Kick-off: guarded FPV quadcopter for film rental

A rental house that supplies film crews wants a small camera drone, flown through goggles, for shots indoors and close to actors. We will build them a ducted 3.5-inch quadcopter, 5,000 a year. Hirers fly it hard and return it dusty and knocked about; the counter staff must turn it round for the next hire.

What it must do:
- Carry an action camera of up to 160 g on its usual two-finger foot with an M5 cross bolt.
- Fly 6 minutes with that camera on the house's own packs: six cells, 22.2 V, 1.4 Ah, 230 g, XT60 connector, held by a 15 mm strap.
- Pull at least three times its takeoff weight in short bursts.
- Weigh no more than 350 g without pack and action camera.
- Measure no more than 240 mm in width or length, antennas aside.
- Keep its blades from a wall or a person that it meets sideways.
- Survive a hard landing with ten times the takeoff weight on one corner.
- Take a pilot's camera 14 or 19 mm wide, set by hand anywhere from level to 30° up.
- Work with the house's 5.8 GHz analogue goggles, through an SMA antenna, and its 900 MHz control radios.
- Be set up over micro-USB without opening the craft. Plugs measure up to 10.6 x 8.5 mm.
- Let staff change propellers and guards with hand tools and no soldering.
- Fly outdoors in dry weather.

This is a middle-priced product: cost matters, but not before a unit that keeps earning.

We can call on electronics assembly, sheet-metal work, machining, plastics and rubber moulding, printing, panel cutting, casting and finishing, in house or at regular suppliers, and on the usual catalogue trade.

## Design

**What hangs on four rotors**

I budget 310 g for the craft. With the pack and the action camera it takes off at 310 + 230 + 160 = 700 g, or 6.9 N. Each rotor carries 175 g in a hover and 525 g at three times the weight. The hard landing puts 69 N under one corner; at the same ten times, the pack presses with 23 N and the action camera with 16 N.

The pack holds 22.2 x 1.4 = 31 Wh. If the pilot uses 80 %, six minutes allow a mean draw of 249 W.

**Four rings round a narrow bay**

The propellers are 89 mm across. Fore and aft I set the motors 94.5 mm apart, so that two rings share one wall, about 2.3 mm thick at blade height. The tips clear the bore by 1.6 mm.

The same spacing from side to side would leave no room for boards or a camera. At 118 mm, a 22.6 mm passage stays open between the rings, and the bay widens to 63 mm in the middle, or 50 mm between the guard sleeves there. A square of 118 mm would also meet the size limit, but adds 23.5 mm of guard and plate for nothing.

The motors stand upright. Hung below the plate, they would need legs of more than 26.8 mm, the height from plate to shaft tip. Upright, a 3 mm foot is enough and the propeller nuts face the user.

**Guards that break alone**

One moulded body with arms and rings would have few pieces, but one cracked ring would scrap it all. I use two flat plates, 25 mm apart on six posts, with a guard on each side. Each guard has three sleeves that drop over posts and are held between the plates. The left guard turned end for end is the right one, so one mould makes both.

The guards are polycarbonate, with walls near 1.5 to 2 mm. Outside, the wall is only a band from 18.3 to 30 mm above the ground, with a rib at each edge. The blade tips turn between about 21 and 26 mm, behind it. Hexagonal vents in the bay wall let the rotors draw air past the boards.

**The plates, and their price**

Both plates are routed. The top one is phenolic laminate, 2 mm thick: it is cheap, it insulates between the boards and the pack, and it doesn't screen the antennas. The bottom one, 3.5 mm thick, is carbon laminate, which is about eight times as stiff and far stronger, but conducts and costs more.

Each motor stands on two struts, 6 x 3.5 mm. At full thrust, half of 8.5 N at 47.9 mm gives 204 N mm on a section modulus of 12.25 mm³, or 17 MPa. The landing's 69 N gives 134 MPa, and phenolic breaks near 100. For a factor of two it would have to be 5.7 mm thick, with longer screws and higher guard notches. Woven carbon laminate breaks above 400 MPa along its fibres, three times the load. These cross at right angles, so the plate is cut with them at 45° to the nose: they run along the inner struts, and 9° off the outer ones.

**Motor and propeller**

The propeller sits directly on a brushless outrunner with a 22 x 5 mm stator. At 2300 rpm/V it runs free at 51,000 rpm on 22.2 V. I estimate 34,000 rpm under full load, with 0.1 N m, 25 A and 850 g of thrust a rotor. Thrust and torque rise together, so a hover takes 0.1 x 175/850 = 0.02 N m, half of the 0.04 N m that the motor bears continuously. Full throttle is for bursts of 2 to 3 s, as the windings heat.

The rotor is a steel ring, which the magnets need for their circuit, pressed on a spoked aluminium cap that lets air through. A comb on the cap spaces the 14 magnets. The hardened shaft runs in two 684 bearings. Its flange under the cap takes the pull of the propeller nut, and a screw and washer at its lower end carry the thrust.

The propellers are moulded polycarbonate with three wide blades, two of each hand. Their tips reach 158 m/s (3,560 rad/s x 44.5 mm), so the roots flare into the hub and the sections lie nearly in line.

**Soft pieces where it gets hit**

Feet, skids, camera adapters, antenna holder and action camera mount are moulded polyurethane. Under a screw head this material creeps, so steel sleeves carry the heads' load through feet, skids and action camera mount. In the feet they also fix how far the motor screws reach: 0.9 mm short of the windings. In the mount each sleeve stands on its press nut, and a washer under the head overlaps the mount by 1 mm all round. The skids have a lip that covers the plate's edge at nose and tail.

**A nose for two cameras**

The guards stand 20 mm apart at the nose. A 19 mm camera fits directly, on shorter screws, and a 14 mm one between two adapters, whose friction holds the tilt. The 14 mm camera pivots 9.5 mm above the floor and meets it only at 36°. A 19 mm case would already touch there when level, so it has a second hole 3.5 mm higher.

**Boards and wires**

One 32.5 mm board holds the flight controller and all four motor drives. It is turned 45°, so that each edge faces a motor's inner strut. The motor wires run along that strut in a flat cover, pass a notch in the guard and are soldered from above. The board sits on rubber grommets with the video transmitter above it. The tallest part ends 3.2 mm under the top plate.

Standoffs of 9 mm raise the board until its USB socket faces a window in the guard. That also keeps its open solder joints 11 mm above the carbon. The battery leads are tied to the bottom plate, so that a pull on the plug doesn't reach the solder. From the floor of the tail to the plug, each wears a shrink tube about 0.3 mm thick, as the plate's edges could chafe it; the model shows only the straight part of the tube. The receiver and both antennas sit in the tail holder.

**Making 5,000**

At 10,000 guards and 20,000 feet a year, moulds pay. The guard needs slides for its vents and for the channel between its ribs. Posts, shafts, caps, rings and motor bases are turned. Bearings, magnets, wound stators, screws, antennas, camera and radio units are bought.

**Assembly and repair**

Motors are built and balanced first, then screwed to the bottom plate through their feet. Board, wires and transmitter follow, then posts, skids and guards. The nose camera and the tail holder click into the guards and are screwed. The battery plug is soldered on above the holder, and the top plate closes the bay.

A propeller comes off with one nut. A guard needs eight screws: six in the top plate, one at the camera and one at the tail holder. It then lifts off over the propellers, because its wire notches are open below.

**Check against the brief**

- Action camera, 160 g: it fits, and the top plate sees about 42 MPa with camera and pack at ten times their weight. How far the soft mount lets it shake, and whether its screws stay tight, is to be tested. A loose mount could drop the camera on an actor, so these screws have steel sleeves too, with a washer under each head.
- Pack, plug and strap: met; the windows in the top plate pass one 15 mm strap.
- Six minutes: missed on paper at 80 % of the pack, and to be tested. Ideal hover power is about 73 W; at 31 % overall that is some 235 W, and I reckon 253 W in flight. Six minutes then take 81 % of the pack, which leaves no margin. The craft must get lighter, or its propellers and motors more efficient, to come below 249 W.
- Three times the weight: 4 x 850/700 = 4.9 by estimate, to be tested. Continuous torque gives only about 1.9.
- Mass: not shown. The 310 g is a budget, against 350 g allowed; the pieces must be added up, roomier band included.
- Size: met, 216 mm wide and 208 mm long with the antenna holder.
- Sideways contact: missed. The band stands in front of every tip, but a firm bump can close the 1.6 mm gap and let the tips rub on it. Rubbing tips can splinter beside an actor, so the band must stand further out, within the 240 mm, and give way without reaching them; how far is to be worked out from its give under a bump, and costs grams that the six minutes can't spare.
- Hard landing: met by the sum, with 134 MPa in the struts where carbon bears 400; a drop on one corner is to be tested. An arm rings near 270 Hz by estimate, against 95 Hz in phenolic, and in a hover the rotors turn about 257 times a second. What unbalance is left may then shake the flight control and the picture, so the struts' section must change until they ring well clear of the hover speed, which is to be tested too.
- Camera tilt: met for the 14 mm camera. A 19 mm case reaches 30° if it extends no more than 9.5 mm behind the pivot and 7.5 mm ahead of it; we must ask the house how deep its own are.
- Goggles and control radio: the bands and the SMA connector match; reception is to be tested, as the carbon plate shades the antennas from below.
- USB: to be tested with the largest plug. The window narrows outward from 9.2 to about 8.8 mm in height, against the plug's 8.5, which leaves some 0.15 mm above and below, and the board sits on soft grommets. The window must therefore be made higher before release. The plug stands in the rotor's path, so USB power doesn't reach the drives. A connected pack does, so the flight controller is set to start none of the four while it senses USB, but never to stop them for it in flight.
- Repair: met for propellers and guards. A motor or the tail holder still needs soldering.
- Dry weather: met for rain-free use only, as the boards are open to the air. The rotors also draw dust past them and through the motors; whether the boards need a coating, and how the counter cleans both, is still to be worked out. There is no fuse or switch; pulling the plug isolates the craft. A chafed lead could start a fire, the more so over carbon, but a fuse that blows in flight would drop the craft on an actor. So both battery leads are sleeved from the floor of the tail to the plug, in shrink tube tight enough for the cable tie to hold them.
- Cost: not costed.

The model that follows lacks the roomier band, the saving in power for the six minutes, the higher USB window and the changed struts. Please hire out no craft before they are in.

design.py (build123d, millimetres) builds the pieces and their assembly, and ends with product, the parts list, where each made piece names the folder of its shop programs. Its other words: bodies: what moves as one, the first standing still; joins: how the copies of a body hold; joints: a tree, each at 0 in the pose drawn; holds_by: the pair that keeps a setting, or hand, or load; cables: drawn only; order: each copy with the way it comes from, and how far; show: about six seconds of the product at work; in_place: wound, tied or threaded where it sits; yearly: how many are made in a year; spec: the ratings, loads, sizes and flows of such a product; drives: what moves each axis; tools: tool points with their payload; balances: it walks, flies, swims or balances; tolerances: datums, sizes and fits that matter, by piece. Part 1 of 2:

FILE: design.py
"""Guarded 3.5-inch FPV quadcopter. The nose points to -y, the craft's left side to +x, the feet stand on z = 0."""

from functools import cache
from math import asin, atan2, cos, degrees, hypot, pi, radians, sin, sqrt, tan

from build123d import *


# Frame
MOTOR_X, MOTOR_Y = 59, 47.25
FOOT_T, BOTTOM_T, POST_L, TOP_T = 3, 3.5, 25, 2
FLOOR_Z = FOOT_T + BOTTOM_T  # floor of the bay
ROOF_Z = FLOOR_Z + POST_L  # roof of the bay
TOP_Z = ROOF_Z + TOP_T
END_POST, MID_POST = (13.5, 82.7), (28.7, 0)
POST_D, POST_THREAD = 4, 7
M2, M2_PITCH, M2_CLEAR = 2, 0.4, 2.2
HEAD_D, HEAD_H, NUT_H, LOCK_NUT_H, WASHER_T = 3.8, 1.2, 1.6, 2.2, 0.3
LEAD_IN = 0.3  # chamfer of seats, bores and shaft ends
SCREWS = {"Motor screw": 7, "Skid screw": 10, "Frame screw": 8, "Stack screw": 25, "Shaft screw": 4,
          "Camera screw": 8, "Mount screw": 5, "Holder screw": 6, "Socket screw": 6}  # lengths
SCALLOP_R, WAIST_X = 47.9, 31.5
CORNER_R = 0.8  # inside corners of both plates
STRUT_W, INNER_STRUT, OUTER_STRUT = 6, 225, 144  # directions from the rear left motor
PAD_R, PAD_TURN, PAD_HOLE = 13.2, 15, 6.5
MOTOR_PATTERN = 12  # square of the four M2 motor screws, corners on the axes
MOTOR_PCR = MOTOR_PATTERN / sqrt(2)
BOTTOM_END = [(0, 82.5), (5, 82.5), (8.5, 86), (15, 86), (17.2, 81), (20.5, 75)]
TOP_END = [(0, 77), (5.5, 77), (9.5, 86), (15.7, 86), (21, 76)]

# Windows, as their right-hand halves; those that start and end on x = 0 lie across the middle
DIAMOND = [(0, 64.5), (9, 59.2), (0, 53.8)]
CHEVRON_SMALL = [(0, 49), (6.8, 53), (6.8, 42.5), (0, 38.5)]
CHEVRON_LARGE = [(0, 33.7), (7.2, 37.8), (9.2, 29.8), (0, 22.8)]
TOP_CORNER = [(2, 69.3), (10, 64.6), (13, 70.5), (11, 77.4), (8, 72.8), (2, 72.8)]
STRAP_WINDOW = [(13, 11.5), (18, 14.6), (25.4, 7.6), (25.4, -7.6), (18, -14.6), (13, -11.5)]
TAIL_RIB = 1.4
BOTTOM_TAIL = [(TAIL_RIB, 76.5), (7.5, 76.5), (12, 71.5), (9.2, 65), (TAIL_RIB, 69)]
BOTTOM_NOSE = [(2, -77), (11, -77), (13, -72), (10, -64.8), (2.6, -68.8)]
BOTTOM_SIDE = [(11, 26), (4.5, 20.5), (13, 8.5), (18.5, 13.5)]
BUZZER_WINDOW = [(0, -38), (3.2, -39.8), (3.6, -44.5), (6.8, -47), (6.8, -53), (0, -49)]
STRAP_SLOT_X, STRAP_SLOT_L, STRAP_SLOT_W = 13.2, 16.5, 2.4
SPARE_TAIL_HOLE = (12, 76)

# Guard
BORE_R, BORE_CORNER, BORE_DRAFT, DRAFT = 45.8, 9, 0.8, 0.6  # the bore at the lower edge; it widens upward
RING_R, WEB_R, RIB_R, RIB_T = 47.7, 47.9, 49.2, 1.3
WALL, EDGE_R = 1.5, 0.5
BRIDGE_X, NOSE_SLOPE = 93.7, 14
GUARD_Z, BAND_Z0, BAND_Z1 = FLOOR_Z - 2.9, 18.3, 30
# The edges sweep from full height into the band: (x where it starts, x where it ends, radius at each)
SWEEPS = {"end": {"lower": (26.6, 40, 3, 33), "upper": (34, 52, 60, 60)}, "waist": {"lower": (42.5, 55.5, 3, 22), "upper": (41, 52, 25, 25)}}
SLEEVE_R, SLEEVE_PLAY = 3.5, 0.2
CHEEK_X = END_POST[0] - SLEEVE_R  # half of the 20 mm camera space
CHEEK_Y, CHEEK_FOOT = 70, (17, 68)
CROSS_X = WAIST_X + 0.2
PLATE_PLAY = 0.2
VENT_R, VENT_STEP, VENT_COUNT = 3.2, 11, 5
VENT_ROWS = [(25.6, -20.5), (18, -15)]  # height, angle of the first
WINDOW_Y, WINDOW_Z, WINDOW_H = (4.6, 19.9), 20.8, 9.2
PIVOT_Y, PIVOT_Z, KEY_SLOT_W, KEY_SLOT_DRAFT = 74.5, 16, 4.4, 3
HIGH_PIVOT_Z = 19.5
PIP_D, PIP_H, PIP_PLAY = (4, 2.8), 0.5, 0.1  # cones on camera adapters and tail holder click into the cheeks, and hold them for their screws
CHEEK_SEAT = CHEEK_X + WALL + (PIVOT_Z - FOOT_T + 1) * tan(radians(BORE_DRAFT)) + 0.02  # under the camera screw's head
LEAD_NOTCH_H = 2.7

SKID = [(0, 84), (4.5, 84), (8, 87.2), (15, 87.2), (16.6, 84.5), (16.6, 81), (14.8, 78.4), (8.5, 78.4), (6.5, 77.4), (0, 77.4)]
SKID_LIP_X, SKID_LIP_H, RECESS_D = 14.2, 3, 4.2
LIMITER_D, LIMITER_L, LIMITER_GRIP = 3, 1.5, 0.1  # steel sleeves carry the screw heads' load through feet and skids
RECESS_H = FOOT_T - LIMITER_L  # drawn tight, the motor screws end 0.9 under the windings

# Motor 2205, heights above the bottom plate
STATOR_D, STATOR_H, STATOR_Z, TEETH = 22, 5, 3.9, 12
YOKE_D, TOOTH_W, SHOE_T, SHOE_ANGLE = 13.2, 1.6, 0.8, 23
COIL_R, COIL_W, COIL_END = (6.8, 10), 3.3, 1
POLES, AIR_GAP, MAGNET_T, MAGNET_ANGLE = 14, 0.25, 1.15, 20
RING_ID = STATOR_D + 2 * (AIR_GAP + MAGNET_T)
RING_LIP_D, RING_TOP, CAP_RIM_H, CAP_BREAK, BOND, CAP_PRESS = 24, 10.8, 1, 0.15, 0.04, 0.03
CAP_Z, COMB_H, COMB_SLOT = STATOR_Z + STATOR_H, 1, 4.35  # the magnets seat on the cap's rim, between the teeth of its comb
BELL_D, BELL_Z, BELL_SEAT = 27.8, 2.8, 13.2
CAP_HUB_D, CAP_HUB_Z, CAP_CHANNEL_D, BELL_CEILING = 10, 9.7, 21, 10.5  # the hub, and the channel round it for the coils
BELL_WAIST, BELL_SHOULDER_R, BELL_DOME_R, BELL_CROWN = (4.8, 7.3), 4.7, 18, 5
CAP_D, CAP_STEP_D, CAP_HOLLOW = RING_ID + CAP_PRESS, RING_LIP_D - 0.1, (22.8, 21.4)  # hollow: at its mouth and its floor
RING_ENDS = (26.8, 24.6)  # outside, below and above
BELL_VENTS, BELL_VENT_IN, BELL_VENT_OUT = 18, (5.8, 0.6), (10.1, 1.35)  # (centre, radius) of each end
BASE_D, BASE_T, BASE_BEVEL, ARM_W, ARM_ROOT_R = 22.6, 2.6, 0.8, 5, 3.5
TUBE_D, TUBE_H, COLLAR_D, LAND_D = 11, STATOR_Z + STATOR_H, 12.8, 8
BEARING_ID, BEARING_OD, BEARING_W, INNER_RING_D, OUTER_RING_D = 4, 9, 4, 5.6, 6  # 684ZZ
BEARING_Z, BEARING_PRESS = (LEAD_IN, TUBE_H - BEARING_W), 0.01  # seats N7
SHAFT_D, SHAFT_PRESS, SHAFT_PLAY, END_PLAY = 5, 0.02, 0.01, 0.1
SHAFT_STEP_D, SHAFT_FLANGE_D, SHAFT_FLANGE_Z = 5.2, 7.5, TUBE_H + 0.2  # the step bears on the inner ring, the flange takes the nut's pull
SHAFT_TOP, SHAFT_TIP_D, SHAFT_TIP_L, SHAFT_HOLE_D, SHAFT_HOLE_L = 26.8, 3.8, 1.3, 2.5, 9
SHAFT_THREAD_Z, SHAFT_TAP_L, M5_PITCH = 18, 4.5, 0.8
PROP_SEAT_D, PROP_SEAT_TOP = 4.98, 17.3  # ground with the journal; it centres the propeller
SHAFT_END = BEARING_Z[0] - END_PLAY

# Propeller, 3.5 inches across, of 3.4 inches pitch
PROP_R, BLADES, HUB_D, HUB_H, HUB_BORE = 44.5, 3, 10.6, 6, 5
EDGE_T = 1.05  # round edges that the melt fills
# (radius, chord, pitch angle, thickness, edges' thickness, lead of the chord's middle, height of the chord's middle)
# The root flares into the hub, and the sections lie over one another so that the spin doesn't bend it: 25 MPa at full speed.
BLADE = [(3, 8.8, 26, 4, 3, 0, 2.95), (7.5, 8, 37, 2.7, 1.5, 0.1, 2.9), (14, 10.6, 37, 1.7, EDGE_T, 0.4, 3),
         (22, 13.8, 30, 1.45, EDGE_T, 0.7, 3.1), (30, 15.8, 24, 1.3, EDGE_T, 0.6, 3.3), (38, 16.3, 19.5, 1.2, EDGE_T, 0.3, 3.5), (45, 15.4, 17, 1.15, EDGE_T, -0.3, 3.7)]
CAMBER, TIP_R, TIP_FLARE = 0.045, 1.6, 12
PROP_NUT_H, PROP_NUT_FLANGE = 5.9, 10.4

# Wire cover: a flat tube that lies on the whole width of the strut. The three motor wires are threaded through it.
COVER_FROM, COVER_L, COVER_T, COVER_ROOM = 15.5, 27.5, 0.6, (5.6, 2)

# Action camera mount: two 3.2 gaps for the usual two-finger foot, M5 cross bolt
MOUNT_T, MOUNT_SCREWS = 2, [(0, -67.5), (7, -42.5), (-7, -42.5)]
MOUNT_BASE = [(0, -71.2), (13, -63.8), (10.4, -56), (10.2, -41), (7, -38.8), (3.6, -40.6), (3, -43.4), (0, -44.1)]
LUG_Y, LUG_H, LUG_R, LUG_FOOT, LUG_W = -55, 9.3, 6.2, 9.2, 19
LUG_GAP, MIDDLE_LUG, FINGER_R, LUG_HOLE, LUG_BOSS_D, LUG_BOSS_H = 3.2, 3, 7.7, 5.2, 10.4, 0.5
LUG_NUT_AF, LUG_NUT_DEPTH = 8.1, 2.5  # pocket for an M5 nut
LUG_RIM, LUG_PANEL, LUG_SEAT_D, LUG_ROOT_R, MOUNT_EDGE_R = 0.9, 0.4, 7.4, 1, 0.6  # a sunk panel in each side, and the seat of the bolt's shoulder
PRESS_NUT_D, PRESS_NUT_FLANGE, PRESS_NUT_H = 3.2, 4.5, 1
MOUNT_SLEEVE_L = 2.4  # steel sleeves stand on the press nuts, which end 0.4 inside the top plate, and reach to the washers

# Battery pad
PAD_THICK = 1.5
PAD = [(0, 38.3), (6.2, 42), (11, 42), (13, 38.5), (13, -29), (10.5, -30.7), (0, -22.6)]
PAD_CHEVRON = [(0, 33.8), (8.2, 38.6), (10, 28.6), (0, 21.8)]
PAD_REAR = [(10, 24.6), (10, 17), (2, 11.5), (2, 19.2)]
PAD_FRONT = [(2, -11.5), (10, -15.5), (10, -25.5), (2, -19.2)]
STUD_PITCH, STUD_W, STUD_H = 1.9, 0.9, 0.3

# Nose camera, 14 mm, about its pivot
CAMERA_W, CAMERA_FRONT, LENS_D, LENS_FRONT, LENS_THREAD = 14, 2.4, 11.6, 9, 8
CAMERA_CASE, CAMERA_BACK, CAMERA_LID_W = 6, 9, 10.4  # the back lid meets the floor at 36 degrees of tilt
CAMERA_PLUG, CAMERA_PLUG_Z = (5.5, 2.5, 3.2), 3  # keyed three-pole plug
LENS_SEAT, LENS_GRIP = CAMERA_FRONT + 1.6, 2.2
CAMERA_TILT, CAMERA_THREAD, ADAPTER_L, ADAPTER_H = 17, 4, 8, 11.4
CAMERA_BOSS_D, CAMERA_BOSS_H, ADAPTER_GRIP = 4.4, 1, 0.1  # each adapter is pressed over a boss round the camera's thread
ADAPTER_T = CHEEK_X - CAMERA_W / 2 + CAMERA_BOSS_H

# Tail: the holder, the video antenna along its own axis, and the dipole
HOLDER_FRONT, HOLDER_T = 54, 2
HOLDER_DECKS = [(HOLDER_FRONT, 60.5), (65, 77.5)]
HOLDER_BOSS_D, HOLDER_BOSS_L, PILOT_D = 5.5, 5, 1.6
SHOULDER_Y, ARM_X, ARM_T, ARM_TOP = 86.6, 12.7, 3.2, (94.5, 34.5)
HOLDER_EDGE = [(HOLDER_FRONT, ROOF_Z - 3), (PIVOT_Y - 5, 12), (PIVOT_Y + 5, 12), (SHOULDER_Y, 19.5), (98, 23.5)]  # its lower edge, (y, z)
DIPOLE_Y, DIPOLE_Z, DIPOLE_SPAN, DIPOLE_STEM, DIPOLE_SLEEVE_D, EYE_R, EYE_D = 107, 29.3, 150, 9, 4.8, 4.9, 4.6
SMA_Y, SMA_Z, SMA_RISE = 93.5, 38.2, 35
SMA_PLATE_T, SMA_PLATE_FOOT = 2.5, 7  # the plate reaches so far down from the socket
HOOD_FRONT, HOOD_LEAN = 88.4, 4
HOOD = [(ARM_X + 1.5, ROOF_Z - 1), (ARM_X + 0.6, 34.5), (10.5, 40.7), (4.5, 43.1)]  # the arch round the plate, from the front: (x, z)
SMA_D, SMA_PITCH, SMA_HOLES, SMA_FLANGE_T, SMA_OUT = 6.35, 0.706, 12.2, 1.5, 7  # 1/4-36, two-hole flange
SMA_NUT, SMA_HOLE = (3, 11.5), 6.5
ANTENNA_L, DOME_D, DOME_L, STEM_D = 61.5, 13.5, 13, 3.2
PLUG_AT, PLUG_LEAN, PLUG_PINS, PIN_D, SHEATH_H, PLUG_H = (1.4, 86, 44.8), 6, 7.2, 3.5, 9.8, 15.2  # XT60

# Board stack: the 25.5 mm pattern, corners on the axes
STACK_Y, STACK_PATTERN, SMALL_PATTERN = -4, 25.5, 20
BOARD_W, BOARD_T, BOARD_R, BOARD_HOLE = 32.5, 1.6, 3, 3
# Solder pads in the board's own frame
DRIVE_TURNS = {"rear left": 0, "rear right": 90, "front right": 180, "front left": 270}
PHASE_PITCH, PHASE_X, PHASE_Y = 4, 14.9, 4.6
PHASE_PAD, PHASE_HOLE = (2, 2.6), 1.3  # plated through: the motor wires come up from below, and are soldered from above
BATTERY_PADS, BATTERY_PAD = {"plus": (8.5, 13.55), "minus": (3.5, 13.55)}, (3.8, 4.7)
WIRE_PITCH, WIRE_PAD = 1.25, (0.9, 1.7)
WIRE_PADS = {"camera": ((-8.6, -15), 0, 3), "transmitter": ((-4, -15), 0, 4), "buzzer": ((-15, 2.9), 90, 2), "receiver": ((-15, 7.6), 90, 4)}  # middle, angle, count
GROMMET_D, GROMMET_LIP, STANDOFF_L, SPACER_L = 4.5, 2.4, 9, 2
BOARD_Z = FLOOR_Z + STANDOFF_L + GROMMET_LIP  # the micro-USB socket looks through the guard's long window
SPACER_Z = BOARD_Z + BOARD_T + GROMMET_LIP
VTX_W, VTX_T, VTX_Z, VTX_PLUG_X, MMCX_Y = 29, 1, SPACER_Z + SPACER_L, -4, 4
CAPACITOR_D, CAPACITOR_L, CAPACITOR_Y = 10, 20, 21  # it bridges the large chevron
BUZZER_D, BUZZER_H, BUZZER_Y = 12, 6, -44
RECEIVER, RECEIVER_Y, RECEIVER_GRIP = (11, 18, 4), 62, 0.2  # in a strap of the tail holder, so that it comes out with its dipole
RECEIVER_Z = ROOF_Z - HOLDER_T - RECEIVER[2]
STRAP_Y, STRAP_Z = (61.2, 64.3), RECEIVER_Z + RECEIVER_GRIP

# Wires: 14 AWG battery leads, 20 AWG motor wires, 28 AWG signal wires, RG178 and 1.13 coaxial leads
LEAD_D, MOTOR_WIRE_D, SIGNAL_D, VIDEO_COAX_D, RADIO_COAX_D, BEND = 3.5, 1.7, 0.8, 1.8, 1.13, 3.4  # BEND: radius in diameters
PLUG_PITCH, MOTOR_WIRE_Z = 1.25, COVER_T + COVER_ROOM[1] / 2
LEAD_TUBE_D, LEAD_TUBE_Y = 4.1, (62.2, 72.6)  # shrink tube on the battery leads; it goes on to the plug, but only its straight part is drawn
LEAD_X, LEAD_Z, RISER_X = 2.1, FLOOR_Z + LEAD_TUBE_D / 2, 2.9  # the battery leads on the floor of the tail, and where they rise
TIE_Y, TIE_W, TIE_T, TIE_HEAD = 71.5, 2.5, 1, (4.5, 4.5, 3.5)  # keeps a pull on the plug off the solder pads
CLIP_AT, CLIP, CLIP_Z = (7, -31), (7, 4, 3.2), 1.7  # holds the camera's wires between their slack and their pads

MOTORS = {"front left": (1, -1), "front right": (-1, -1), "rear left": (1, 1), "rear right": (-1, 1)}
BLADE_ANGLES = {"front left": 85, "front right": 88, "rear left": 27, "rear right": 28}
POSTS = [(sx * END_POST[0], sy * END_POST[1]) for sy in (-1, 1) for sx in (1, -1)] + [(sx * MID_POST[0], 0) for sx in (1, -1)]
STACK = [(STACK_PATTERN / sqrt(2) * c, STACK_Y + STACK_PATTERN / sqrt(2) * s) for c, s in ((1, 0), (0, 1), (-1, 0), (0, -1))]
MOTOR_HOLES = [(MOTOR_PCR, 0), (0, MOTOR_PCR), (-MOTOR_PCR, 0), (0, -MOTOR_PCR)]
SMA_PLANE = Plane((0, SMA_Y, SMA_Z), x_dir=(-1, 0, 0), z_dir=(0, cos(radians(SMA_RISE)), sin(radians(SMA_RISE))))
LOW = (Align.CENTER, Align.CENTER, Align.MIN)
HIGH = (Align.CENTER, Align.CENTER, Align.MAX)


def polar(r, angle, centre=(0, 0)):
    return centre[0] + r * cos(radians(angle)), centre[1] + r * sin(radians(angle))


def whole(half):
    """The full outline from its right-hand half."""
    return half + [(-x, y) for x, y in reversed(half) if x]


def pair(points):
    return [points, [(-x, y) for x, y in reversed(points)]]


def forward(points):
    """The same outline at the other end of the craft."""
    return [(x, -y) for x, y in reversed(points)]


def rounded(points, radius):
    """A polygon with its corners rounded, by one radius or by one for each."""
    radii = radius if isinstance(radius, list) else [radius] * len(points)
    with BuildSketch() as outline:
        with BuildLine():
            Polyline(points, close=True)
        make_face()
        for point, r in zip(points, radii):
            if r:
                fillet(outline.vertices().sort_by_distance((*point, 0))[0], r)
    return outline.sketch


def corners(sketch):
    """The vertices at which an outline changes its direction."""
    found = []
    for vertex in sketch.vertices():
        ways = [e.tangent_at(0 if (e @ 0 - Vector(vertex)).length < 1e-4 else 1) for e in sketch.edges() if vertex.distance_to(e) < 1e-4]
        if len(ways) == 2 and ways[0].cross(ways[1]).length > 0.05:
            found.append(vertex)
    return found


def spine(end, play=0.0):
    """The middle of a plate: scalloped round the four rings, with the given nose and tail. With play, its room in the guards."""
    with BuildSketch() as outline:
        Polygon(*reversed(whole(end + [(WAIST_X, MOTOR_Y), (WAIST_X, -MOTOR_Y)] + forward(end))), align=None)
        if play:
            offset(amount=play, kind=Kind.INTERSECTION)
            Rectangle(2 * END_POST[0] + 2, 4 * MOTOR_Y)
        with GridLocations(2 * MOTOR_X, 2 * MOTOR_Y, 2, 2):
            Circle(SCALLOP_R - play, mode=Mode.SUBTRACT)
    return outline.sketch


@cache
def bottom_outline():
    with BuildSketch() as outline:
        with Locations((MOTOR_X, MOTOR_Y)):
            RegularPolygon(PAD_R, 6, rotation=PAD_TURN)
        for angle in (INNER_STRUT, OUTER_STRUT):
            with Locations(Pos(MOTOR_X, MOTOR_Y) * Rot(Z=angle)):
                Rectangle(SCALLOP_R + STRUT_W + 1, STRUT_W, align=(Align.MIN, Align.CENTER))
        mirror(about=Plane.YZ)
        mirror(about=Plane.XZ)
        add(spine(BOTTOM_END))
        fillet(corners(outline.sketch_local), CORNER_R)
    return outline.sketch


@cache
def top_outline():
    with BuildSketch() as outline:
        add(spine(TOP_END))
        fillet(corners(outline.sketch_local), 2 * CORNER_R)
    return outline.sketch


def make_bottom_plate():
    windows = [*map(whole, (DIAMOND, forward(DIAMOND), CHEVRON_SMALL, CHEVRON_LARGE, BUZZER_WINDOW)), *pair(BOTTOM_TAIL), *pair(BOTTOM_NOSE), *pair(BOTTOM_SIDE)]
    with BuildPart() as plate:
        with BuildSketch():
            add(bottom_outline())
            add([rounded(w, CORNER_R) for w in windows], mode=Mode.SUBTRACT)
            with Locations((STRAP_SLOT_X, STACK_Y), (-STRAP_SLOT_X, STACK_Y)):
                SlotOverall(STRAP_SLOT_L, STRAP_SLOT_W, rotation=90, mode=Mode.SUBTRACT)
        extrude(amount=BOTTOM_T)
        with GridLocations(2 * MOTOR_X, 2 * MOTOR_Y, 2, 2):
            Hole(PAD_HOLE / 2)  # room for the shaft's end screw
            with Locations(*MOTOR_HOLES):
                Hole(M2_CLEAR / 2)
        with Locations(*POSTS, *STACK, *MOUNT_SCREWS, SPARE_TAIL_HOLE, (-SPARE_TAIL_HOLE[0], SPARE_TAIL_HOLE[1])):
            Hole(M2_CLEAR / 2)
        with Locations((0, STACK_Y)), GridLocations(SMALL_PATTERN, SMALL_PATTERN, 2, 2):
            Hole(M2_CLEAR / 2)
    return plate.part


def make_top_plate():
    windows = [*map(whole, (DIAMOND, CHEVRON_SMALL, CHEVRON_LARGE, forward(CHEVRON_LARGE))), *pair(TOP_CORNER), *pair(forward(TOP_CORNER)), *pair(STRAP_WINDOW)]
    with BuildPart() as plate:
        with BuildSketch():
            add(top_outline())
            add([rounded(w, CORNER_R) for w in windows], mode=Mode.SUBTRACT)
        extrude(amount=TOP_T)
        with Locations(*POSTS):
            Hole(M2_CLEAR / 2)
        with Locations(*MOUNT_SCREWS):
            Hole(PRESS_NUT_D / 2)
    return plate.part


def nose_line(r, x):
    """y of the guard's slanted end wall, which touches a circle of r about the motor."""
    return MOTOR_Y + r / cos(radians(NOSE_SLOPE)) + (x - MOTOR_X) * tan(radians(NOSE_SLOPE))


def guard_plan(r):
    """The rear half of the left guard from above; its facets lie r from the motor."""
    post_x, post_y = END_POST
    side, tip = r * tan(radians(22.5)), post_y + SLEEVE_R
    bridge, corner = BRIDGE_X + r - WEB_R, BORE_CORNER + r - BORE_R
    rib_x = post_x + (tip - nose_line(WEB_R, post_x)) / tan(radians(NOSE_SLOPE))
    start = [(rib_x, nose_line(r, rib_x))] if r > WEB_R else []
    outside = [((MOTOR_X, 0), 0), ((bridge, 0), 0), ((bridge, bridge - MOTOR_X + MOTOR_Y - r * sqrt(2)), 8 + WEB_R - r),
               ((MOTOR_X + r, MOTOR_Y - side), corner), ((MOTOR_X + r, MOTOR_Y + side), corner), ((MOTOR_X + side, MOTOR_Y + r), corner),
               ((MOTOR_X - r * tan(radians(NOSE_SLOPE / 2)), MOTOR_Y + r), r), *((p, 0) for p in start), ((rib_x, tip), 0),
               ((CHEEK_X, tip), SLEEVE_R), ((CHEEK_X, CHEEK_Y), 1.5), (CHEEK_FOOT, 0), ((CROSS_X, MOTOR_Y), 0), ((CROSS_X, 0), 0)]
    with BuildSketch() as plan:
        add(rounded([p for p, _ in outside], [f for _, f in outside]))
        with Locations((MOTOR_X, MOTOR_Y)):
            Circle(RING_R)
        with Locations(MID_POST):
            Circle(SLEEVE_R)
        Polygon(MID_POST, (CROSS_X + WALL, 0), (CROSS_X + WALL, SLEEVE_R + 0.3), polar(SLEEVE_R, 94, MID_POST), align=None)
        split(bisect_by=Plane.XZ, keep=Keep.BOTTOM)
    return plan.sketch


def guard_side(zone, inset=0.0):
    """The guard from the front, for its end or its waist."""
    x0, x1, r0, r1 = SWEEPS[zone]["lower"]
    x2, x3, r2, r3 = SWEEPS[zone]["upper"]
    near, far = -MOTOR_X, 3 * MOTOR_X
    with BuildSketch() as side:
        add(rounded([(near, GUARD_Z), (x0, GUARD_Z), (x1, BAND_Z0), (far, BAND_Z0), (far, BAND_Z1), (x3, BAND_Z1), (x2, TOP_Z), (near, TOP_Z)], [0, r0, r1, 0, 0, r3, r2, 0]))
        if inset:
            offset(amount=-inset, kind=Kind.INTERSECTION)
    return side.sketch


def guard_envelope(inset=0.0):
    with BuildPart() as envelope:
        extrude(Plane.XZ * guard_side("waist", inset), MOTOR_Y, dir=(0, 1, 0))
        extrude(Plane.XZ.offset(-MOTOR_Y) * guard_side("end", inset), 2 * MOTOR_Y, dir=(0, 1, 0))
    return envelope.part


@cache
def guard_bore():
    """Round toward the bay, faceted toward the outside."""
    top = TOP_Z + 1
    r = BORE_R + (top - FOOT_T) * tan(radians(BORE_DRAFT))
    side = r * tan(radians(22.5))
    with BuildPart() as bore:
        with BuildSketch(Plane((MOTOR_X, MOTOR_Y, top))):
            with BuildLine():
                FilletPolyline((0, -r), (side, -r), (r, -side), (r, side), (side, r), (0, r), radius=BORE_CORNER + r - BORE_R)
                ThreePointArc((0, r), (-r, 0), (0, -r))
            make_face()
        extrude(amount=-top, taper=BORE_DRAFT)
    return bore.part


@cache
def guard_hollows():
    """The hollow of the end wedge and the two triangles at the waist; all widen downward."""
    ring = RING_R + 0.1
    inside = nose_line(WEB_R - WALL, 0), nose_line(WEB_R - WALL, 40)
    with BuildSketch(Plane.XY.offset(FOOT_T - 1)) as wedge:
        Polygon((CHEEK_X + WALL, CHEEK_Y + 1.2), (20, CHEEK_Y - 1.3), (40, 80), (40, inside[1]),
                (END_POST[0] + 1, nose_line(WEB_R - WALL, END_POST[0] + 1)), (CHEEK_X + WALL, END_POST[1]), align=None)
        with Locations((MOTOR_X, MOTOR_Y)):
            Circle(ring, mode=Mode.SUBTRACT)
        with Locations(END_POST):
            Circle(SLEEVE_R, mode=Mode.SUBTRACT)
        fillet(wedge.vertices(), 0.8)
    with BuildSketch(Plane.XY.offset(FOOT_T - 1)) as cell:
        Polygon((CROSS_X + WALL, -12), (MOTOR_X, 0), (CROSS_X + WALL, 12), align=None)
        with Locations((MOTOR_X, MOTOR_Y), (MOTOR_X, -MOTOR_Y)):
            Circle(ring, mode=Mode.SUBTRACT)
        fillet(cell.vertices(), 0.8)
    tip, base = MOTOR_X - MOTOR_Y + (RING_R + 0.1) * sqrt(2), BRIDGE_X - WALL
    waist = Plane.XY.offset(BAND_Z0 - 1) * rounded([(tip, 0), (base, tip - base), (base, base - tip)], 0.8)
    with BuildPart() as hollows:
        extrude(wedge.sketch, ROOF_Z + 0.4 - FOOT_T + 1, taper=BORE_DRAFT)
        extrude(cell.sketch, TOP_Z - FOOT_T + 2, taper=BORE_DRAFT)
        extrude(waist, BAND_Z1 - BAND_Z0 + 2, taper=BORE_DRAFT)
    return hollows.part


@cache
def guard_vents():
    """What passes through the inner wall from the bay: hexagons, the long window, the camera screws' holes and the seat of a pip."""
    y0, y1 = WINDOW_Y
    z0, z1 = WINDOW_Z - WINDOW_H / 2, WINDOW_Z + WINDOW_H / 2
    with BuildPart() as vents:
        with BuildSketch(Plane.YZ.offset(CHEEK_X)):
            with Locations(*((MOTOR_Y - BORE_R * sin(radians(first + k * VENT_STEP)), z) for z, first in VENT_ROWS for k in range(VENT_COUNT))):
                RegularPolygon(VENT_R, 6)
        extrude(amount=12)
        with BuildSketch(Plane.YZ.offset(20)):
            Polygon((y0 - 0.3, WINDOW_Z), (y0 + 1, z0), (y1 - 1, z0), (y1, WINDOW_Z), (y1 - 1, z1), (y0 + 1, z1), align=None)
        extrude(amount=26, taper=DRAFT)
        with BuildSketch(Plane.YZ.offset(CHEEK_X - 1)):
            with Locations((PIVOT_Y, PIVOT_Z), (PIVOT_Y, HIGH_PIVOT_Z)):
                Circle(M2_CLEAR / 2)
        extrude(amount=WALL + 2)
        with Locations(Plane((CHEEK_X, PIVOT_Y, PIVOT_Z), z_dir=(1, 0, 0))):
            Cone(PIP_D[0] / 2 + PIP_PLAY, PIP_D[1] / 2 + PIP_PLAY, PIP_H, align=LOW)
    return vents.part


@cache
def guard_notches():
    """Open to the lower edge: for the inner strut with the motor leads, the camera screw's key, and the outer strut."""
    with BuildPart() as notches:
        with BuildSketch(Plane((MOTOR_X, MOTOR_Y, 0), z_dir=(*polar(1, INNER_STRUT), 0), x_dir=(*polar(1, INNER_STRUT + 90), 0)).offset(BORE_R - 2)):
            Trapezoid(STRUT_W + 1.4, FLOOR_Z + LEAD_NOTCH_H, 87, align=(Align.CENTER, Align.MIN))
        extrude(amount=4)
        with BuildSketch(Plane.YZ.offset(17)):
            with Locations((PIVOT_Y, HIGH_PIVOT_Z)):
                Circle(KEY_SLOT_W / 2)
            with Locations((PIVOT_Y, 0)):
                Circle(KEY_SLOT_W / 2 + HIGH_PIVOT_Z * tan(radians(KEY_SLOT_DRAFT)))
            make_hull()
        extrude(amount=10)
        with BuildSketch(Plane((MOTOR_X, MOTOR_Y, 0), z_dir=(*polar(1, OUTER_STRUT), 0), x_dir=(*polar(1, OUTER_STRUT + 90), 0)).offset(BORE_R - 2)):
            Trapezoid(STRUT_W + 1.2, FLOOR_Z, 87, align=(Align.CENTER, Align.MIN))
        extrude(amount=2 + RING_R - BORE_R + STRUT_W)
    return notches.part


def sleeve_bore(z0, z1):
    """A post's bore, narrowest at half height."""
    r, middle = (POST_D + SLEEVE_PLAY) / 2, (FLOOR_Z + ROOF_Z) / 2
    with BuildPart() as bore:
        with BuildSketch(Plane.XZ):
            Polygon((0, z0), *((r + abs(z - middle) * tan(radians(DRAFT)), z) for z in sorted({z0, middle, z1})), (0, z1), align=None)
        revolve()
    return bore.part


def lying(edges):
    return [edge for edge in edges if abs((edge % 0.5).Z) < 0.99]


@cache
def make_guard():
    """The left guard; turned end for end it is the right one."""
    with BuildPart() as channel:
        with Locations((END_POST[0], END_POST[1], 0), (MOTOR_X + 20, 0, 0)):
            Box(2 * MOTOR_X, 2 * MOTOR_Y, TOP_Z, align=Align.MIN)
        extrude(guard_plan(WEB_R), TOP_Z, mode=Mode.SUBTRACT)
        add(guard_envelope(RIB_T), mode=Mode.INTERSECT)
    with BuildPart() as guard:
        extrude(guard_plan(RIB_R), TOP_Z + 1)
        add(guard_envelope(), mode=Mode.INTERSECT)
        add(channel.part, mode=Mode.SUBTRACT)
        outline = guard_plan(RIB_R).face().outer_wire()
        ribs = [edge for edge in lying(guard.edges()) if outline.distance_to(((edge @ 0.5).X, (edge @ 0.5).Y, 0)) < 0.01]
        fillet([edge for edge in ribs if (edge @ 0.5).X > BRIDGE_X and (edge @ 0.5).Y > 1 or (edge @ 0.5).Y > END_POST[1] + SLEEVE_R + 1], EDGE_R)
        add(guard_bore(), mode=Mode.SUBTRACT)
        fillet([edge for edge in lying(guard.edges()) if guard_bore().shell().distance_to(edge @ 0.5) < 0.01], EDGE_R)
        for room in (guard_hollows(), guard_vents(), guard_notches()):
            add(room, mode=Mode.SUBTRACT)
        extrude(spine(BOTTOM_END, PLATE_PLAY), FLOOR_Z, mode=Mode.SUBTRACT)
        extrude(Plane.XY.offset(ROOF_Z) * spine(TOP_END, PLATE_PLAY), 2 * TOP_T, mode=Mode.SUBTRACT)
        with Locations(END_POST, MID_POST):
            add(sleeve_bore(FOOT_T, TOP_Z), mode=Mode.SUBTRACT)
        mirror(about=Plane.XZ)
    return guard.part


def make_post():
    """Tapped M2 at both ends."""
    with BuildPart() as post:
        Cylinder(POST_D / 2, POST_L, align=LOW)
        chamfer(post.edges().filter_by(GeomType.CIRCLE), LEAD_IN)
        for end in (Plane.XY.offset(POST_L), -Plane.XY):
            with Locations(end):
                Hole(M2 / 2, POST_THREAD)
                Hole((M2 - M2_PITCH) / 2, POST_THREAD + 3 * M2_PITCH)
    return post.part


def make_foot():
    with BuildPart() as foot:
        with BuildSketch(Plane.XY.offset(FOOT_T)) as top:
            RegularPolygon(PAD_R, 6, rotation=PAD_TURN)
            fillet(top.vertices(), 1.5)
        extrude(amount=-FOOT_T, taper=2)
        chamfer(foot.edges().group_by(Axis.Z)[0], 0.3)
        with Locations(-Plane.XY), Locations(*MOTOR_HOLES):
            CounterBoreHole((LIMITER_D - LIMITER_GRIP) / 2, RECESS_D / 2, RECESS_H)
    return foot.part


def make_skid():
    """The tail skid, whose lip guards the edge of the bottom plate; the nose has the same."""
    with BuildPart() as skid:
        extrude(rounded(whole(SKID), [0.8 if x else 0 for x, _ in whole(SKID)]), FOOT_T, dir=(0, 0, 1))
        with BuildSketch(Plane.XY.offset(FOOT_T)):
            add(rounded(whole(SKID), [0.8 if x else 0 for x, _ in whole(SKID)]))
            with Locations((0, END_POST[1])):
                Rectangle(2 * SKID_LIP_X, 10, align=(Align.CENTER, Align.MIN), mode=Mode.INTERSECT)
            add(offset(spine(BOTTOM_END), 0.1, kind=Kind.INTERSECTION, mode=Mode.PRIVATE), mode=Mode.SUBTRACT)
        extrude(amount=SKID_LIP_H)
        with Locations(-Plane.XY), Locations((END_POST[0], -END_POST[1]), (-END_POST[0], -END_POST[1])):
            CounterBoreHole((LIMITER_D - LIMITER_GRIP) / 2, RECESS_D / 2, RECESS_H)
    return skid.part


def base_gap():
    """The room between two arms of the motor base."""
    near, far = ARM_W / 2, BASE_D
    root = (COLLAR_D / 2 + 0.1) * sqrt(2) - near
    return rounded([(root, near), (far, near), (near, far), (near, root)], ARM_ROOT_R)


def make_motor_base():
    with BuildPart() as base:
        with BuildSketch(Plane.XZ):
            lower, upper = BEARING_Z[0] + BEARING_W, BEARING_Z[1]
            seat, tube, lead = (BEARING_OD - BEARING_PRESS) / 2, TUBE_D / 2, LEAD_IN
            Polygon((seat + lead, 0), (BASE_D / 2, 0), (BASE_D / 2, BASE_T - BASE_BEVEL), (BASE_D / 2 - BASE_BEVEL, BASE_T), (COLLAR_D / 2, BASE_T), (COLLAR_D / 2, STATOR_Z),
                    (tube, STATOR_Z), (tube, TUBE_H - lead), (tube - lead, TUBE_H), (seat + lead, TUBE_H), (seat, TUBE_H - lead),
                    (seat, upper), (LAND_D / 2, upper), (LAND_D / 2, lower), (seat, lower), (seat, lead), align=None)
        revolve()
        with BuildSketch():
            with PolarLocations(0, 4):
                add(base_gap())
        extrude(amount=BASE_T, mode=Mode.SUBTRACT)
        with Locations(*MOTOR_HOLES):
            Hole(M2 / 2)
    return base.part


def bell_vent(x1=BELL_VENT_OUT[0]):
    """A vent, from its inner end to the end about x1."""
    with BuildSketch() as vent:
        with BuildLine():
            x0, r0 = BELL_VENT_IN
            r1 = r0 + (BELL_VENT_OUT[1] - r0) * (x1 - x0) / (BELL_VENT_OUT[0] - x0)
            lean = 90 + degrees(asin((r1 - r0) / (x1 - x0)))
            a, b, c, d = polar(r0, lean, (x0, 0)), polar(r1, lean, (x1, 0)), polar(r1, -lean, (x1, 0)), polar(r0, -lean, (x0, 0))
            ThreePointArc(a, (x0 - r0, 0), d)
            Line(d, c)
            ThreePointArc(c, (x1 + r1, 0), b)
            Line(b, a)
        make_face()
    return vent.sketch


def make_rotor_cap():
    """The spoked crown of the rotor. Its rim is pressed into the flux ring, up to the lip, and its comb spaces the magnets."""
    rim, step, lip_z, tips = CAP_D / 2, CAP_STEP_D / 2, CAP_Z + CAP_RIM_H, CAP_Z - COMB_H
    with BuildPart() as cap:
        with BuildSketch(Plane.XZ):
            with BuildLine():
                Polyline((BELL_CROWN, BELL_SEAT), (SHAFT_D / 2, BELL_SEAT), (SHAFT_D / 2, CAP_HUB_Z + LEAD_IN), (SHAFT_D / 2 + LEAD_IN, CAP_HUB_Z),
                         (CAP_HOLLOW[1] / 2, CAP_HUB_Z), (CAP_HOLLOW[0] / 2, CAP_Z), (CAP_HOLLOW[0] / 2, tips), (rim, tips),
                         (rim, lip_z - CAP_BREAK), (rim - CAP_BREAK, lip_z), (step, lip_z), (step, RING_TOP))
                RadiusArc((step, RING_TOP), (BELL_CROWN, BELL_SEAT), -BELL_DOME_R)
            make_face()
        revolve()
        with BuildSketch(Plane.XY.offset(CAP_HUB_Z)):
            Circle(CAP_CHANNEL_D / 2)
            Circle(CAP_HUB_D / 2, mode=Mode.SUBTRACT)
        extrude(amount=BELL_CEILING - CAP_HUB_Z, mode=Mode.SUBTRACT)
        with BuildSketch(Plane.XY.offset(tips)):
            with PolarLocations(rim, POLES):
                Rectangle(COMB_SLOT, COMB_SLOT)
        extrude(amount=COMB_H, mode=Mode.SUBTRACT)
        with BuildSketch(Plane.XY.offset(tips)):
            with PolarLocations(0, BELL_VENTS):
                add(bell_vent())
        extrude(amount=BELL_SEAT, mode=Mode.SUBTRACT)
    return cap.part


def make_flux_ring():
    """The rounded steel side of the rotor, which closes the magnets' circuit."""
    bore, rim, lip, lip_z = RING_ID / 2, BELL_D / 2, RING_LIP_D / 2, CAP_Z + CAP_RIM_H
    with BuildPart() as ring:
        with BuildSketch(Plane.XZ):
            with BuildLine():
                foot, top = (RING_ENDS[0] / 2, BELL_Z), (RING_ENDS[1] / 2, RING_TOP)
                Polyline(top, (lip, RING_TOP), (lip, lip_z), (bore, lip_z), (bore, BELL_Z + LEAD_IN), (bore + LEAD_IN, BELL_Z), foot)
                RadiusArc(foot, (rim, BELL_WAIST[0]), -BELL_SHOULDER_R)
                Line((rim, BELL_WAIST[0]), (rim, BELL_WAIST[1]))
                RadiusArc((rim, BELL_WAIST[1]), top, -BELL_SHOULDER_R)
            make_face()
        revolve()
    return ring.part


def make_motor_shaft():
    """M5 for the propeller nut above, M2 for the end screw below."""
    journal, seat, thread, tip = (BEARING_ID - SHAFT_PLAY) / 2, (SHAFT_D + SHAFT_PRESS) / 2, SHAFT_D / 2, SHAFT_TOP - SHAFT_TIP_L
    with BuildPart() as shaft:
        with BuildSketch(Plane.XZ):
            Polygon((0, SHAFT_END), (journal - LEAD_IN, SHAFT_END), (journal, SHAFT_END + LEAD_IN), (journal, TUBE_H),
                    (SHAFT_STEP_D / 2, TUBE_H), (SHAFT_STEP_D / 2, SHAFT_FLANGE_Z), (SHAFT_FLANGE_D / 2, SHAFT_FLANGE_Z), (SHAFT_FLANGE_D / 2, CAP_HUB_Z),
                    (seat, CAP_HUB_Z), (seat, BELL_SEAT), (PROP_SEAT_D / 2, BELL_SEAT), (PROP_SEAT_D / 2, PROP_SEAT_TOP), (thread, PROP_SEAT_TOP),
                    (thread, tip - (SHAFT_D - SHAFT_TIP_D) / 2), (SHAFT_TIP_D / 2, tip), (SHAFT_TIP_D / 2, SHAFT_TOP), (0, SHAFT_TOP), align=None)
        revolve()
        with Locations((0, 0, SHAFT_TOP)):
            Hole(SHAFT_HOLE_D / 2, SHAFT_HOLE_L)
        with Locations(-Plane.XY.offset(SHAFT_END)):
            Hole(M2 / 2, SHAFT_TAP_L)
            Hole((M2 - M2_PITCH) / 2, SHAFT_TAP_L + 3 * M2_PITCH)
    return shaft.part


def sector(r0, r1, angle):
    with BuildSketch() as piece:
        with BuildLine():
            inner, outer = CenterArc((0, 0), r0, -angle / 2, angle), CenterArc((0, 0), r1, -angle / 2, angle)
            Line(inner @ 0, outer @ 0)
            Line(inner @ 1, outer @ 1)
        make_face()
    return piece.sketch


def make_magnet():
    with BuildPart() as magnet:
        extrude(sector(RING_ID / 2 - MAGNET_T, (RING_ID - BOND) / 2, MAGNET_ANGLE), STATOR_H)
    return magnet.part


def make_stator_core():
    with BuildPart() as core:
        with BuildSketch():
            Circle(YOKE_D / 2)
            with PolarLocations(0, TEETH, 180 / TEETH):
                Rectangle((STATOR_D - SHOE_T) / 2, TOOTH_W, align=(Align.MIN, Align.CENTER))
                add(sector(STATOR_D / 2 - SHOE_T, STATOR_D / 2, SHOE_ANGLE))
            Circle((TUBE_D + BOND) / 2, mode=Mode.SUBTRACT)
        extrude(amount=STATOR_H)
        chamfer(core.edges().filter_by(GeomType.CIRCLE).sort_by(SortBy.RADIUS)[:2], 0.2)
    return core.part


def make_stator_winding():
    """Twelve coils, and the ring of links and lead ends under them."""
    with BuildPart() as coil:
        with BuildSketch(Plane((COIL_R[0], 0, STATOR_H / 2), x_dir=(0, 1, 0), z_dir=(1, 0, 0))):
            RectangleRounded(COIL_W, STATOR_H + 2 * COIL_END, 1.3)
            Rectangle(TOOTH_W, STATOR_H, mode=Mode.SUBTRACT)
        extrude(amount=COIL_R[1] - COIL_R[0])
    with BuildPart() as winding:
        with PolarLocations(0, TEETH, 180 / TEETH):
            add(coil.part)
        with BuildSketch(Plane.XY.offset(0.1 - COIL_END)):
            Circle(COIL_R[0] + 1.2)
            Circle(COIL_R[0] + 0.3, mode=Mode.SUBTRACT)
        extrude(amount=0.6)
    return winding.part


def make_ring(outside, inside, height, edge=0.0):
    """A bearing's ring, a washer or a spacer."""
    with BuildPart() as ring:
        Cylinder(outside / 2, height, align=LOW)
        Hole(inside / 2)
        if edge:
            chamfer(ring.edges().filter_by(GeomType.CIRCLE), edge)
    return ring.part


def blade_line(row, side, hand):
    """Points from the trailing to the leading edge of a blade's section: its back (1), its camber line (0) or its face (-1)."""
    r, chord, pitch, thick, edge, lead, height = row
    points = []
    for t in (0, 0.2, 0.45, 0.7, 0.9, 1):
        along, arch = (t - 0.5) * (chord - edge), 4 * CAMBER * chord * t * (1 - t)
        half = (edge + (thick - edge) * sin(pi * t ** 1.4)) / 2
        y, z = polar(along, pitch, polar(arch + side * half, pitch + 90, (lead, height)))
        points.append((r, hand * y, z))
    return points


def blade_section(row, hand):
    back, face = blade_line(row, 1, hand), blade_line(row, -1, hand)
    camber, nose = blade_line(row, 0, hand), Vector(0, *polar(row[4] / 2, 90 + hand * (row[2] - 90)))
    with BuildLine() as section:
        Spline(back)
        ThreePointArc(back[-1], Vector(camber[-1]) + nose, face[-1])
        Spline(face[::-1])
        ThreePointArc(face[0], Vector(camber[0]) - nose, back[0])
    return Face(section.wire())


@cache
def make_blade(hand):
    tip_w = BLADE[-1][1] * cos(radians(BLADE[-1][2])) + 0.3
    with BuildPart() as blade:
        loft([blade_section(row, hand) for row in BLADE])
        with BuildSketch() as sweep_room:
            Circle(PROP_R)
            middle = hand * BLADE[-1][5]
            Polygon((0, middle - tip_w / 2 - TIP_FLARE), (PROP_R + 1, middle - tip_w / 2 + 0.4),
                    (PROP_R + 1, middle + tip_w / 2 - 0.4), (0, middle + tip_w / 2 + TIP_FLARE), align=None, mode=Mode.INTERSECT)
            fillet(sweep_room.vertices().sort_by(Axis.X)[-2:], TIP_R)
        extrude(amount=3 * HUB_H, both=True, mode=Mode.INTERSECT)
    return blade.part


def make_propeller(hand):
    """hand 1 turns anticlockwise from above, -1 clockwise."""
    with BuildPart() as propeller:
        with BuildSketch(Plane.XY.offset(HUB_H / 2)):
            Circle(HUB_D / 2)
        extrude(amount=HUB_H / 2, both=True, taper=1)
        with PolarLocations(0, BLADES):
            add(make_blade(hand))
        with Locations(-Plane.XY):
            CounterSinkHole(HUB_BORE / 2, HUB_BORE / 2 + LEAD_IN, counter_sink_angle=90)
    return propeller.part


def make_propeller_ccw():
    return make_propeller(1)


def make_propeller_cw():
    return make_propeller(-1)


def make_prop_nut():
    with BuildPart() as nut:
        with BuildSketch(Plane.XZ):
            Polygon((SHAFT_D / 2, 0), (PROP_NUT_FLANGE / 2, 0), (PROP_NUT_FLANGE / 2, 0.7), (4, 1.4), (4, 4.6),
                    (3.8, 5.4), (3.2, PROP_NUT_H), (SHAFT_D / 2, PROP_NUT_H), align=None)
        revolve()
        with BuildSketch(Plane.XY.offset(0.7)):
            RegularPolygon(4.05, 6, major_radius=False)
            Circle(4.55, mode=Mode.INTERSECT)
            Circle(3, mode=Mode.SUBTRACT)
        extrude(amount=3.6)
    return nut.part


def cover_section():
    with BuildSketch() as section:
        RectangleRounded(COVER_ROOM[0] + 2 * COVER_T, COVER_ROOM[1] + 2 * COVER_T, COVER_T)
        RectangleRounded(*COVER_ROOM, COVER_T / 2, mode=Mode.SUBTRACT)
    return section.sketch


def make_wire_cover():
    with BuildPart() as cover:
        extrude(Plane.YZ * cover_section(), COVER_L)
    return cover.part


def lug_side():
    with BuildSketch() as side:
        with Locations((LUG_Y, LUG_H)):
            Circle(LUG_R)
        with Locations((LUG_Y, MOUNT_T)):
            Rectangle(2 * LUG_FOOT, 0.2, align=(Align.CENTER, Align.MAX))
        make_hull()
    return side.sketch


def lug_panel():
    """The sunk panel in the side of an outer lug, between its rim and its boss."""
    with BuildSketch() as panel:
        add(offset(lug_side(), -LUG_RIM, mode=Mode.PRIVATE))
        with Locations((LUG_Y, LUG_H)):
            Circle(LUG_BOSS_D / 2, mode=Mode.SUBTRACT)
            Rectangle(2 * LUG_FOOT, LUG_H, align=(Align.CENTER, Align.MIN), mode=Mode.SUBTRACT)
    return panel.sketch

def mount_holes():
    """The cross bolt's hole, the seat of its shoulder and the pocket of its nut."""
    with BuildPart() as holes:
        with BuildSketch(Plane.YZ):
            with Locations((LUG_Y, LUG_H)):
                Circle(LUG_HOLE / 2)
        extrude(amount=LUG_W, both=True)
        with BuildSketch(Plane.YZ.offset(LUG_W / 2 + LUG_BOSS_H - LUG_NUT_DEPTH)):
            with Locations((LUG_Y, LUG_H)):
                RegularPolygon(LUG_NUT_AF / 2, 6, major_radius=False)
        extrude(amount=LUG_W / 2)
        with BuildSketch(Plane.YZ.offset(-LUG_W / 2)):
            with Locations((LUG_Y, LUG_H)):
                Circle(LUG_SEAT_D / 2)
        extrude(amount=-LUG_W / 2)
    return holes.part


def make_camera_mount():
    lean = LUG_H * tan(radians(DRAFT))
    with BuildPart() as lugs:
        with BuildSketch(Plane.YZ) as side:
            add(lug_side())
            with Locations((LUG_Y, MOUNT_T)):
                Rectangle(2 * (LUG_FOOT + LUG_ROOT_R), MOUNT_T / 2, align=(Align.CENTER, Align.MAX))
            fillet([v for v in side.vertices() if abs(v.Y - MOUNT_T) + abs(abs(v.X - LUG_Y) - LUG_FOOT) < 0.01], LUG_ROOT_R)
        extrude(amount=LUG_W, both=True)
        with BuildSketch(Plane.XZ):
            Polygon(*whole([(LUG_W / 2 + lean, 0), (LUG_W / 2 - lean, 2 * LUG_H)]), align=None)
        extrude(amount=2 * MOTOR_X, mode=Mode.INTERSECT)
        for side in (1, -1):
            extrude(Plane.YZ.offset(side * (LUG_W / 2 - LUG_PANEL)) * lug_panel(), LUG_W, dir=(side, 0, 0), mode=Mode.SUBTRACT)
        with BuildSketch(Plane.YZ):
            with Locations((LUG_Y, LUG_H)):
                Circle(LUG_BOSS_D / 2)
        extrude(amount=LUG_W / 2 + LUG_BOSS_H, both=True)
    with BuildPart() as gaps:
        with BuildSketch(Plane.XZ):
            with GridLocations(LUG_GAP + MIDDLE_LUG, 0, 2, 1):
                Polygon(*whole([(LUG_GAP / 2 - lean, 0), (LUG_GAP / 2 + lean, 2 * LUG_H)]), align=None)
        extrude(amount=2 * MOTOR_X)
        with BuildSketch(Plane.YZ):
            with Locations((LUG_Y, LUG_H)):
                Circle(FINGER_R)
            with Locations((LUG_Y, MOUNT_T + 3.5)):
                Rectangle(4 * LUG_FOOT, 2 * LUG_H, align=(Align.CENTER, Align.MIN))
        extrude(amount=LUG_W, both=True, mode=Mode.INTERSECT)
    with BuildPart() as mount:
        extrude(rounded(whole(MOUNT_BASE), 1.4), MOUNT_T, dir=(0, 0, 1))
        fillet(mount.edges().group_by(Axis.Z)[-1], MOUNT_EDGE_R)
        add(lugs.part)
        add([gaps.part, mount_holes()], mode=Mode.SUBTRACT)
        with Locations(*((x, y, MOUNT_T) for x, y in MOUNT_SCREWS)):
            Hole((LIMITER_D - LIMITER_GRIP) / 2)
    return mount.part


def pad_outline():
    with BuildSketch() as outline:
        add(rounded(whole(PAD), 1))
        add([rounded(w, 0.6) for w in (whole(PAD_CHEVRON), *pair(PAD_REAR), *pair(PAD_FRONT))], mode=Mode.SUBTRACT)
    return outline.sketch


def make_battery_pad():
    """Studded on top, so that the pack doesn't slide."""
    base, step = PAD_THICK - STUD_H, STUD_PITCH / 2
    field = offset(pad_outline(), -0.7 * STUD_W - 0.1, kind=Kind.INTERSECTION).face()
    grid = [(i * step, j * step) for i in range(-14, 15) for j in range(-34, 46) if (i + j) % 2 == 0]
    with BuildPart() as pad:
        with Locations(*((x, y, base) for x, y in grid if field.is_inside((x, y)))):
            Box(STUD_W, STUD_W, STUD_H, rotation=(0, 0, 45), align=LOW)
        extrude(pad_outline(), base)
    return pad.part


def make_camera_adapter():
    """Fills the 20 mm space beside the 14 mm camera, and is the friction pad of its tilt. z = 0 lies on the cheek."""
    with BuildPart() as adapter:
        with BuildSketch():
            RectangleRounded(ADAPTER_L, ADAPTER_H, 3)
        extrude(amount=ADAPTER_T, taper=2)
        with Locations(-Plane.XY):
            Cone(PIP_D[0] / 2, PIP_D[1] / 2, PIP_H, align=LOW)
        with Locations((0, 0, ADAPTER_T)):
            CounterBoreHole(M2_CLEAR / 2, (CAMERA_BOSS_D - ADAPTER_GRIP) / 2, CAMERA_BOSS_H)
    return adapter.part


def make_camera():
    """It looks along -y, and pivots on x."""
    with BuildPart() as camera:
        with BuildSketch(Plane.XZ.offset(-CAMERA_CASE)):
            RectangleRounded(CAMERA_W, CAMERA_W, 0.6)
        extrude(amount=CAMERA_CASE + CAMERA_FRONT)
        with BuildSketch(Plane.XZ.offset(-CAMERA_BACK)):
            RectangleRounded(CAMERA_LID_W, CAMERA_LID_W, 0.6)
        extrude(amount=CAMERA_BACK - CAMERA_CASE)
        with BuildSketch(Plane.XZ.offset(CAMERA_FRONT)):
            RectangleRounded(CAMERA_W - 0.6, CAMERA_W - 0.6, 0.6)
        with BuildSketch(Plane.XZ.offset(LENS_SEAT)):
            RectangleRounded(LENS_THREAD + 2, LENS_THREAD + 2, 3)
        loft()
        with BuildSketch(Plane.YZ.offset(CAMERA_W / 2), Plane.YZ.offset(-CAMERA_W / 2)):
            Rectangle(ADAPTER_L + 0.2, ADAPTER_H + 0.2)
            Circle(CAMERA_BOSS_D / 2, mode=Mode.SUBTRACT)
        extrude(amount=CAMERA_BOSS_H, both=True, mode=Mode.SUBTRACT)
        with Locations(Plane.XZ.offset(LENS_SEAT)):
            Hole(LENS_THREAD / 2, LENS_GRIP + 0.2)
        with Locations(Plane.YZ.offset(CAMERA_W / 2), -Plane.YZ.offset(-CAMERA_W / 2)):
            Hole(M2 / 2, CAMERA_THREAD)
        with Locations((0, CAMERA_BACK, CAMERA_PLUG_Z)):
            Box(*CAMERA_PLUG, align=(Align.CENTER, Align.MIN, Align.CENTER))
    return camera.part


def make_lens():
    neck, rim = LENS_SEAT, LENS_D / 2
    with BuildPart() as lens:
        with BuildSketch(Plane.XY):
            with BuildLine():
                Polyline((0, LENS_GRIP - neck), (LENS_THREAD / 2, LENS_GRIP - neck), (LENS_THREAD / 2, -neck - 0.6), (rim - 0.4, -neck - 1), (rim, -neck - 1.6), (rim, 0.5 - LENS_FRONT),
                         (rim - 0.5, -LENS_FRONT), (rim - 1, -LENS_FRONT), (rim - 1.2, 0.4 - LENS_FRONT), (1.7, 0.1 - LENS_FRONT), (1.4, 0.5 - LENS_FRONT))
                RadiusArc((1.4, 0.5 - LENS_FRONT), (0, -LENS_FRONT), 2.2)
                Line((0, -LENS_FRONT), (0, LENS_GRIP - neck))
            make_face()
        revolve(axis=Axis.Y)
    return lens.part


def holder_sma_holes():
    with BuildPart() as holes:
        with BuildSketch(SMA_PLANE.offset(-SMA_PLATE_T)):
            Circle(SMA_HOLE / 2)
            with GridLocations(SMA_HOLES, 0, 2, 1):
                Circle(M2_CLEAR / 2)
        extrude(amount=SMA_PLATE_T)
    return holes.part


def holder_prism(plan):
    """An upright wall of the holder, from its plan at the screws' height; it leans in and aft by the draft."""
    lean = Vector(-tan(radians(DRAFT)), tan(radians(DRAFT)), 1)
    with BuildPart() as prism:
        with BuildSketch(Plane(Vector(0, 0, PIVOT_Z) - lean * PIVOT_Z)):
            Polygon(*plan, align=None)
        extrude(amount=2 * TOP_Z, dir=lean)
    return prism.part


def hood_outline(inset=0.0):
    """The arch round the SMA plate, from the front; inset, it is open below."""
    foot = (HOOD[0][0], HOOD[0][1] - 2 * inset)
    with BuildSketch() as outline:
        add(rounded(whole([foot, *HOOD[1:]]), [0, 0, 5, 5, 5, 5, 0, 0]))
        if inset:
            offset(amount=-inset, kind=Kind.INTERSECTION)
    return outline.sketch


def holder_hood():
    """The slanted plate of the SMA socket, and the arch that stiffens it."""
    with BuildPart() as hollow:
        extrude(Plane.XZ * hood_outline(HOLDER_T), DIPOLE_Y, dir=(0, 1, 0))
        split(bisect_by=SMA_PLANE.offset(-SMA_PLATE_T), keep=Keep.BOTTOM)
    with BuildPart() as hood:
        extrude(Plane.XZ * hood_outline(), DIPOLE_Y, dir=(0, 1, 0))
        split(bisect_by=SMA_PLANE, keep=Keep.BOTTOM)
        split(bisect_by=Plane(SMA_PLANE.from_local_coords((0, -SMA_PLATE_FOOT, 0)), z_dir=SMA_PLANE.y_dir))
        split(bisect_by=Plane((0, HOOD_FRONT, ROOF_Z), z_dir=(0, *polar(1, -HOOD_LEAN))))
        add(hollow.part, mode=Mode.SUBTRACT)
    return hood.part
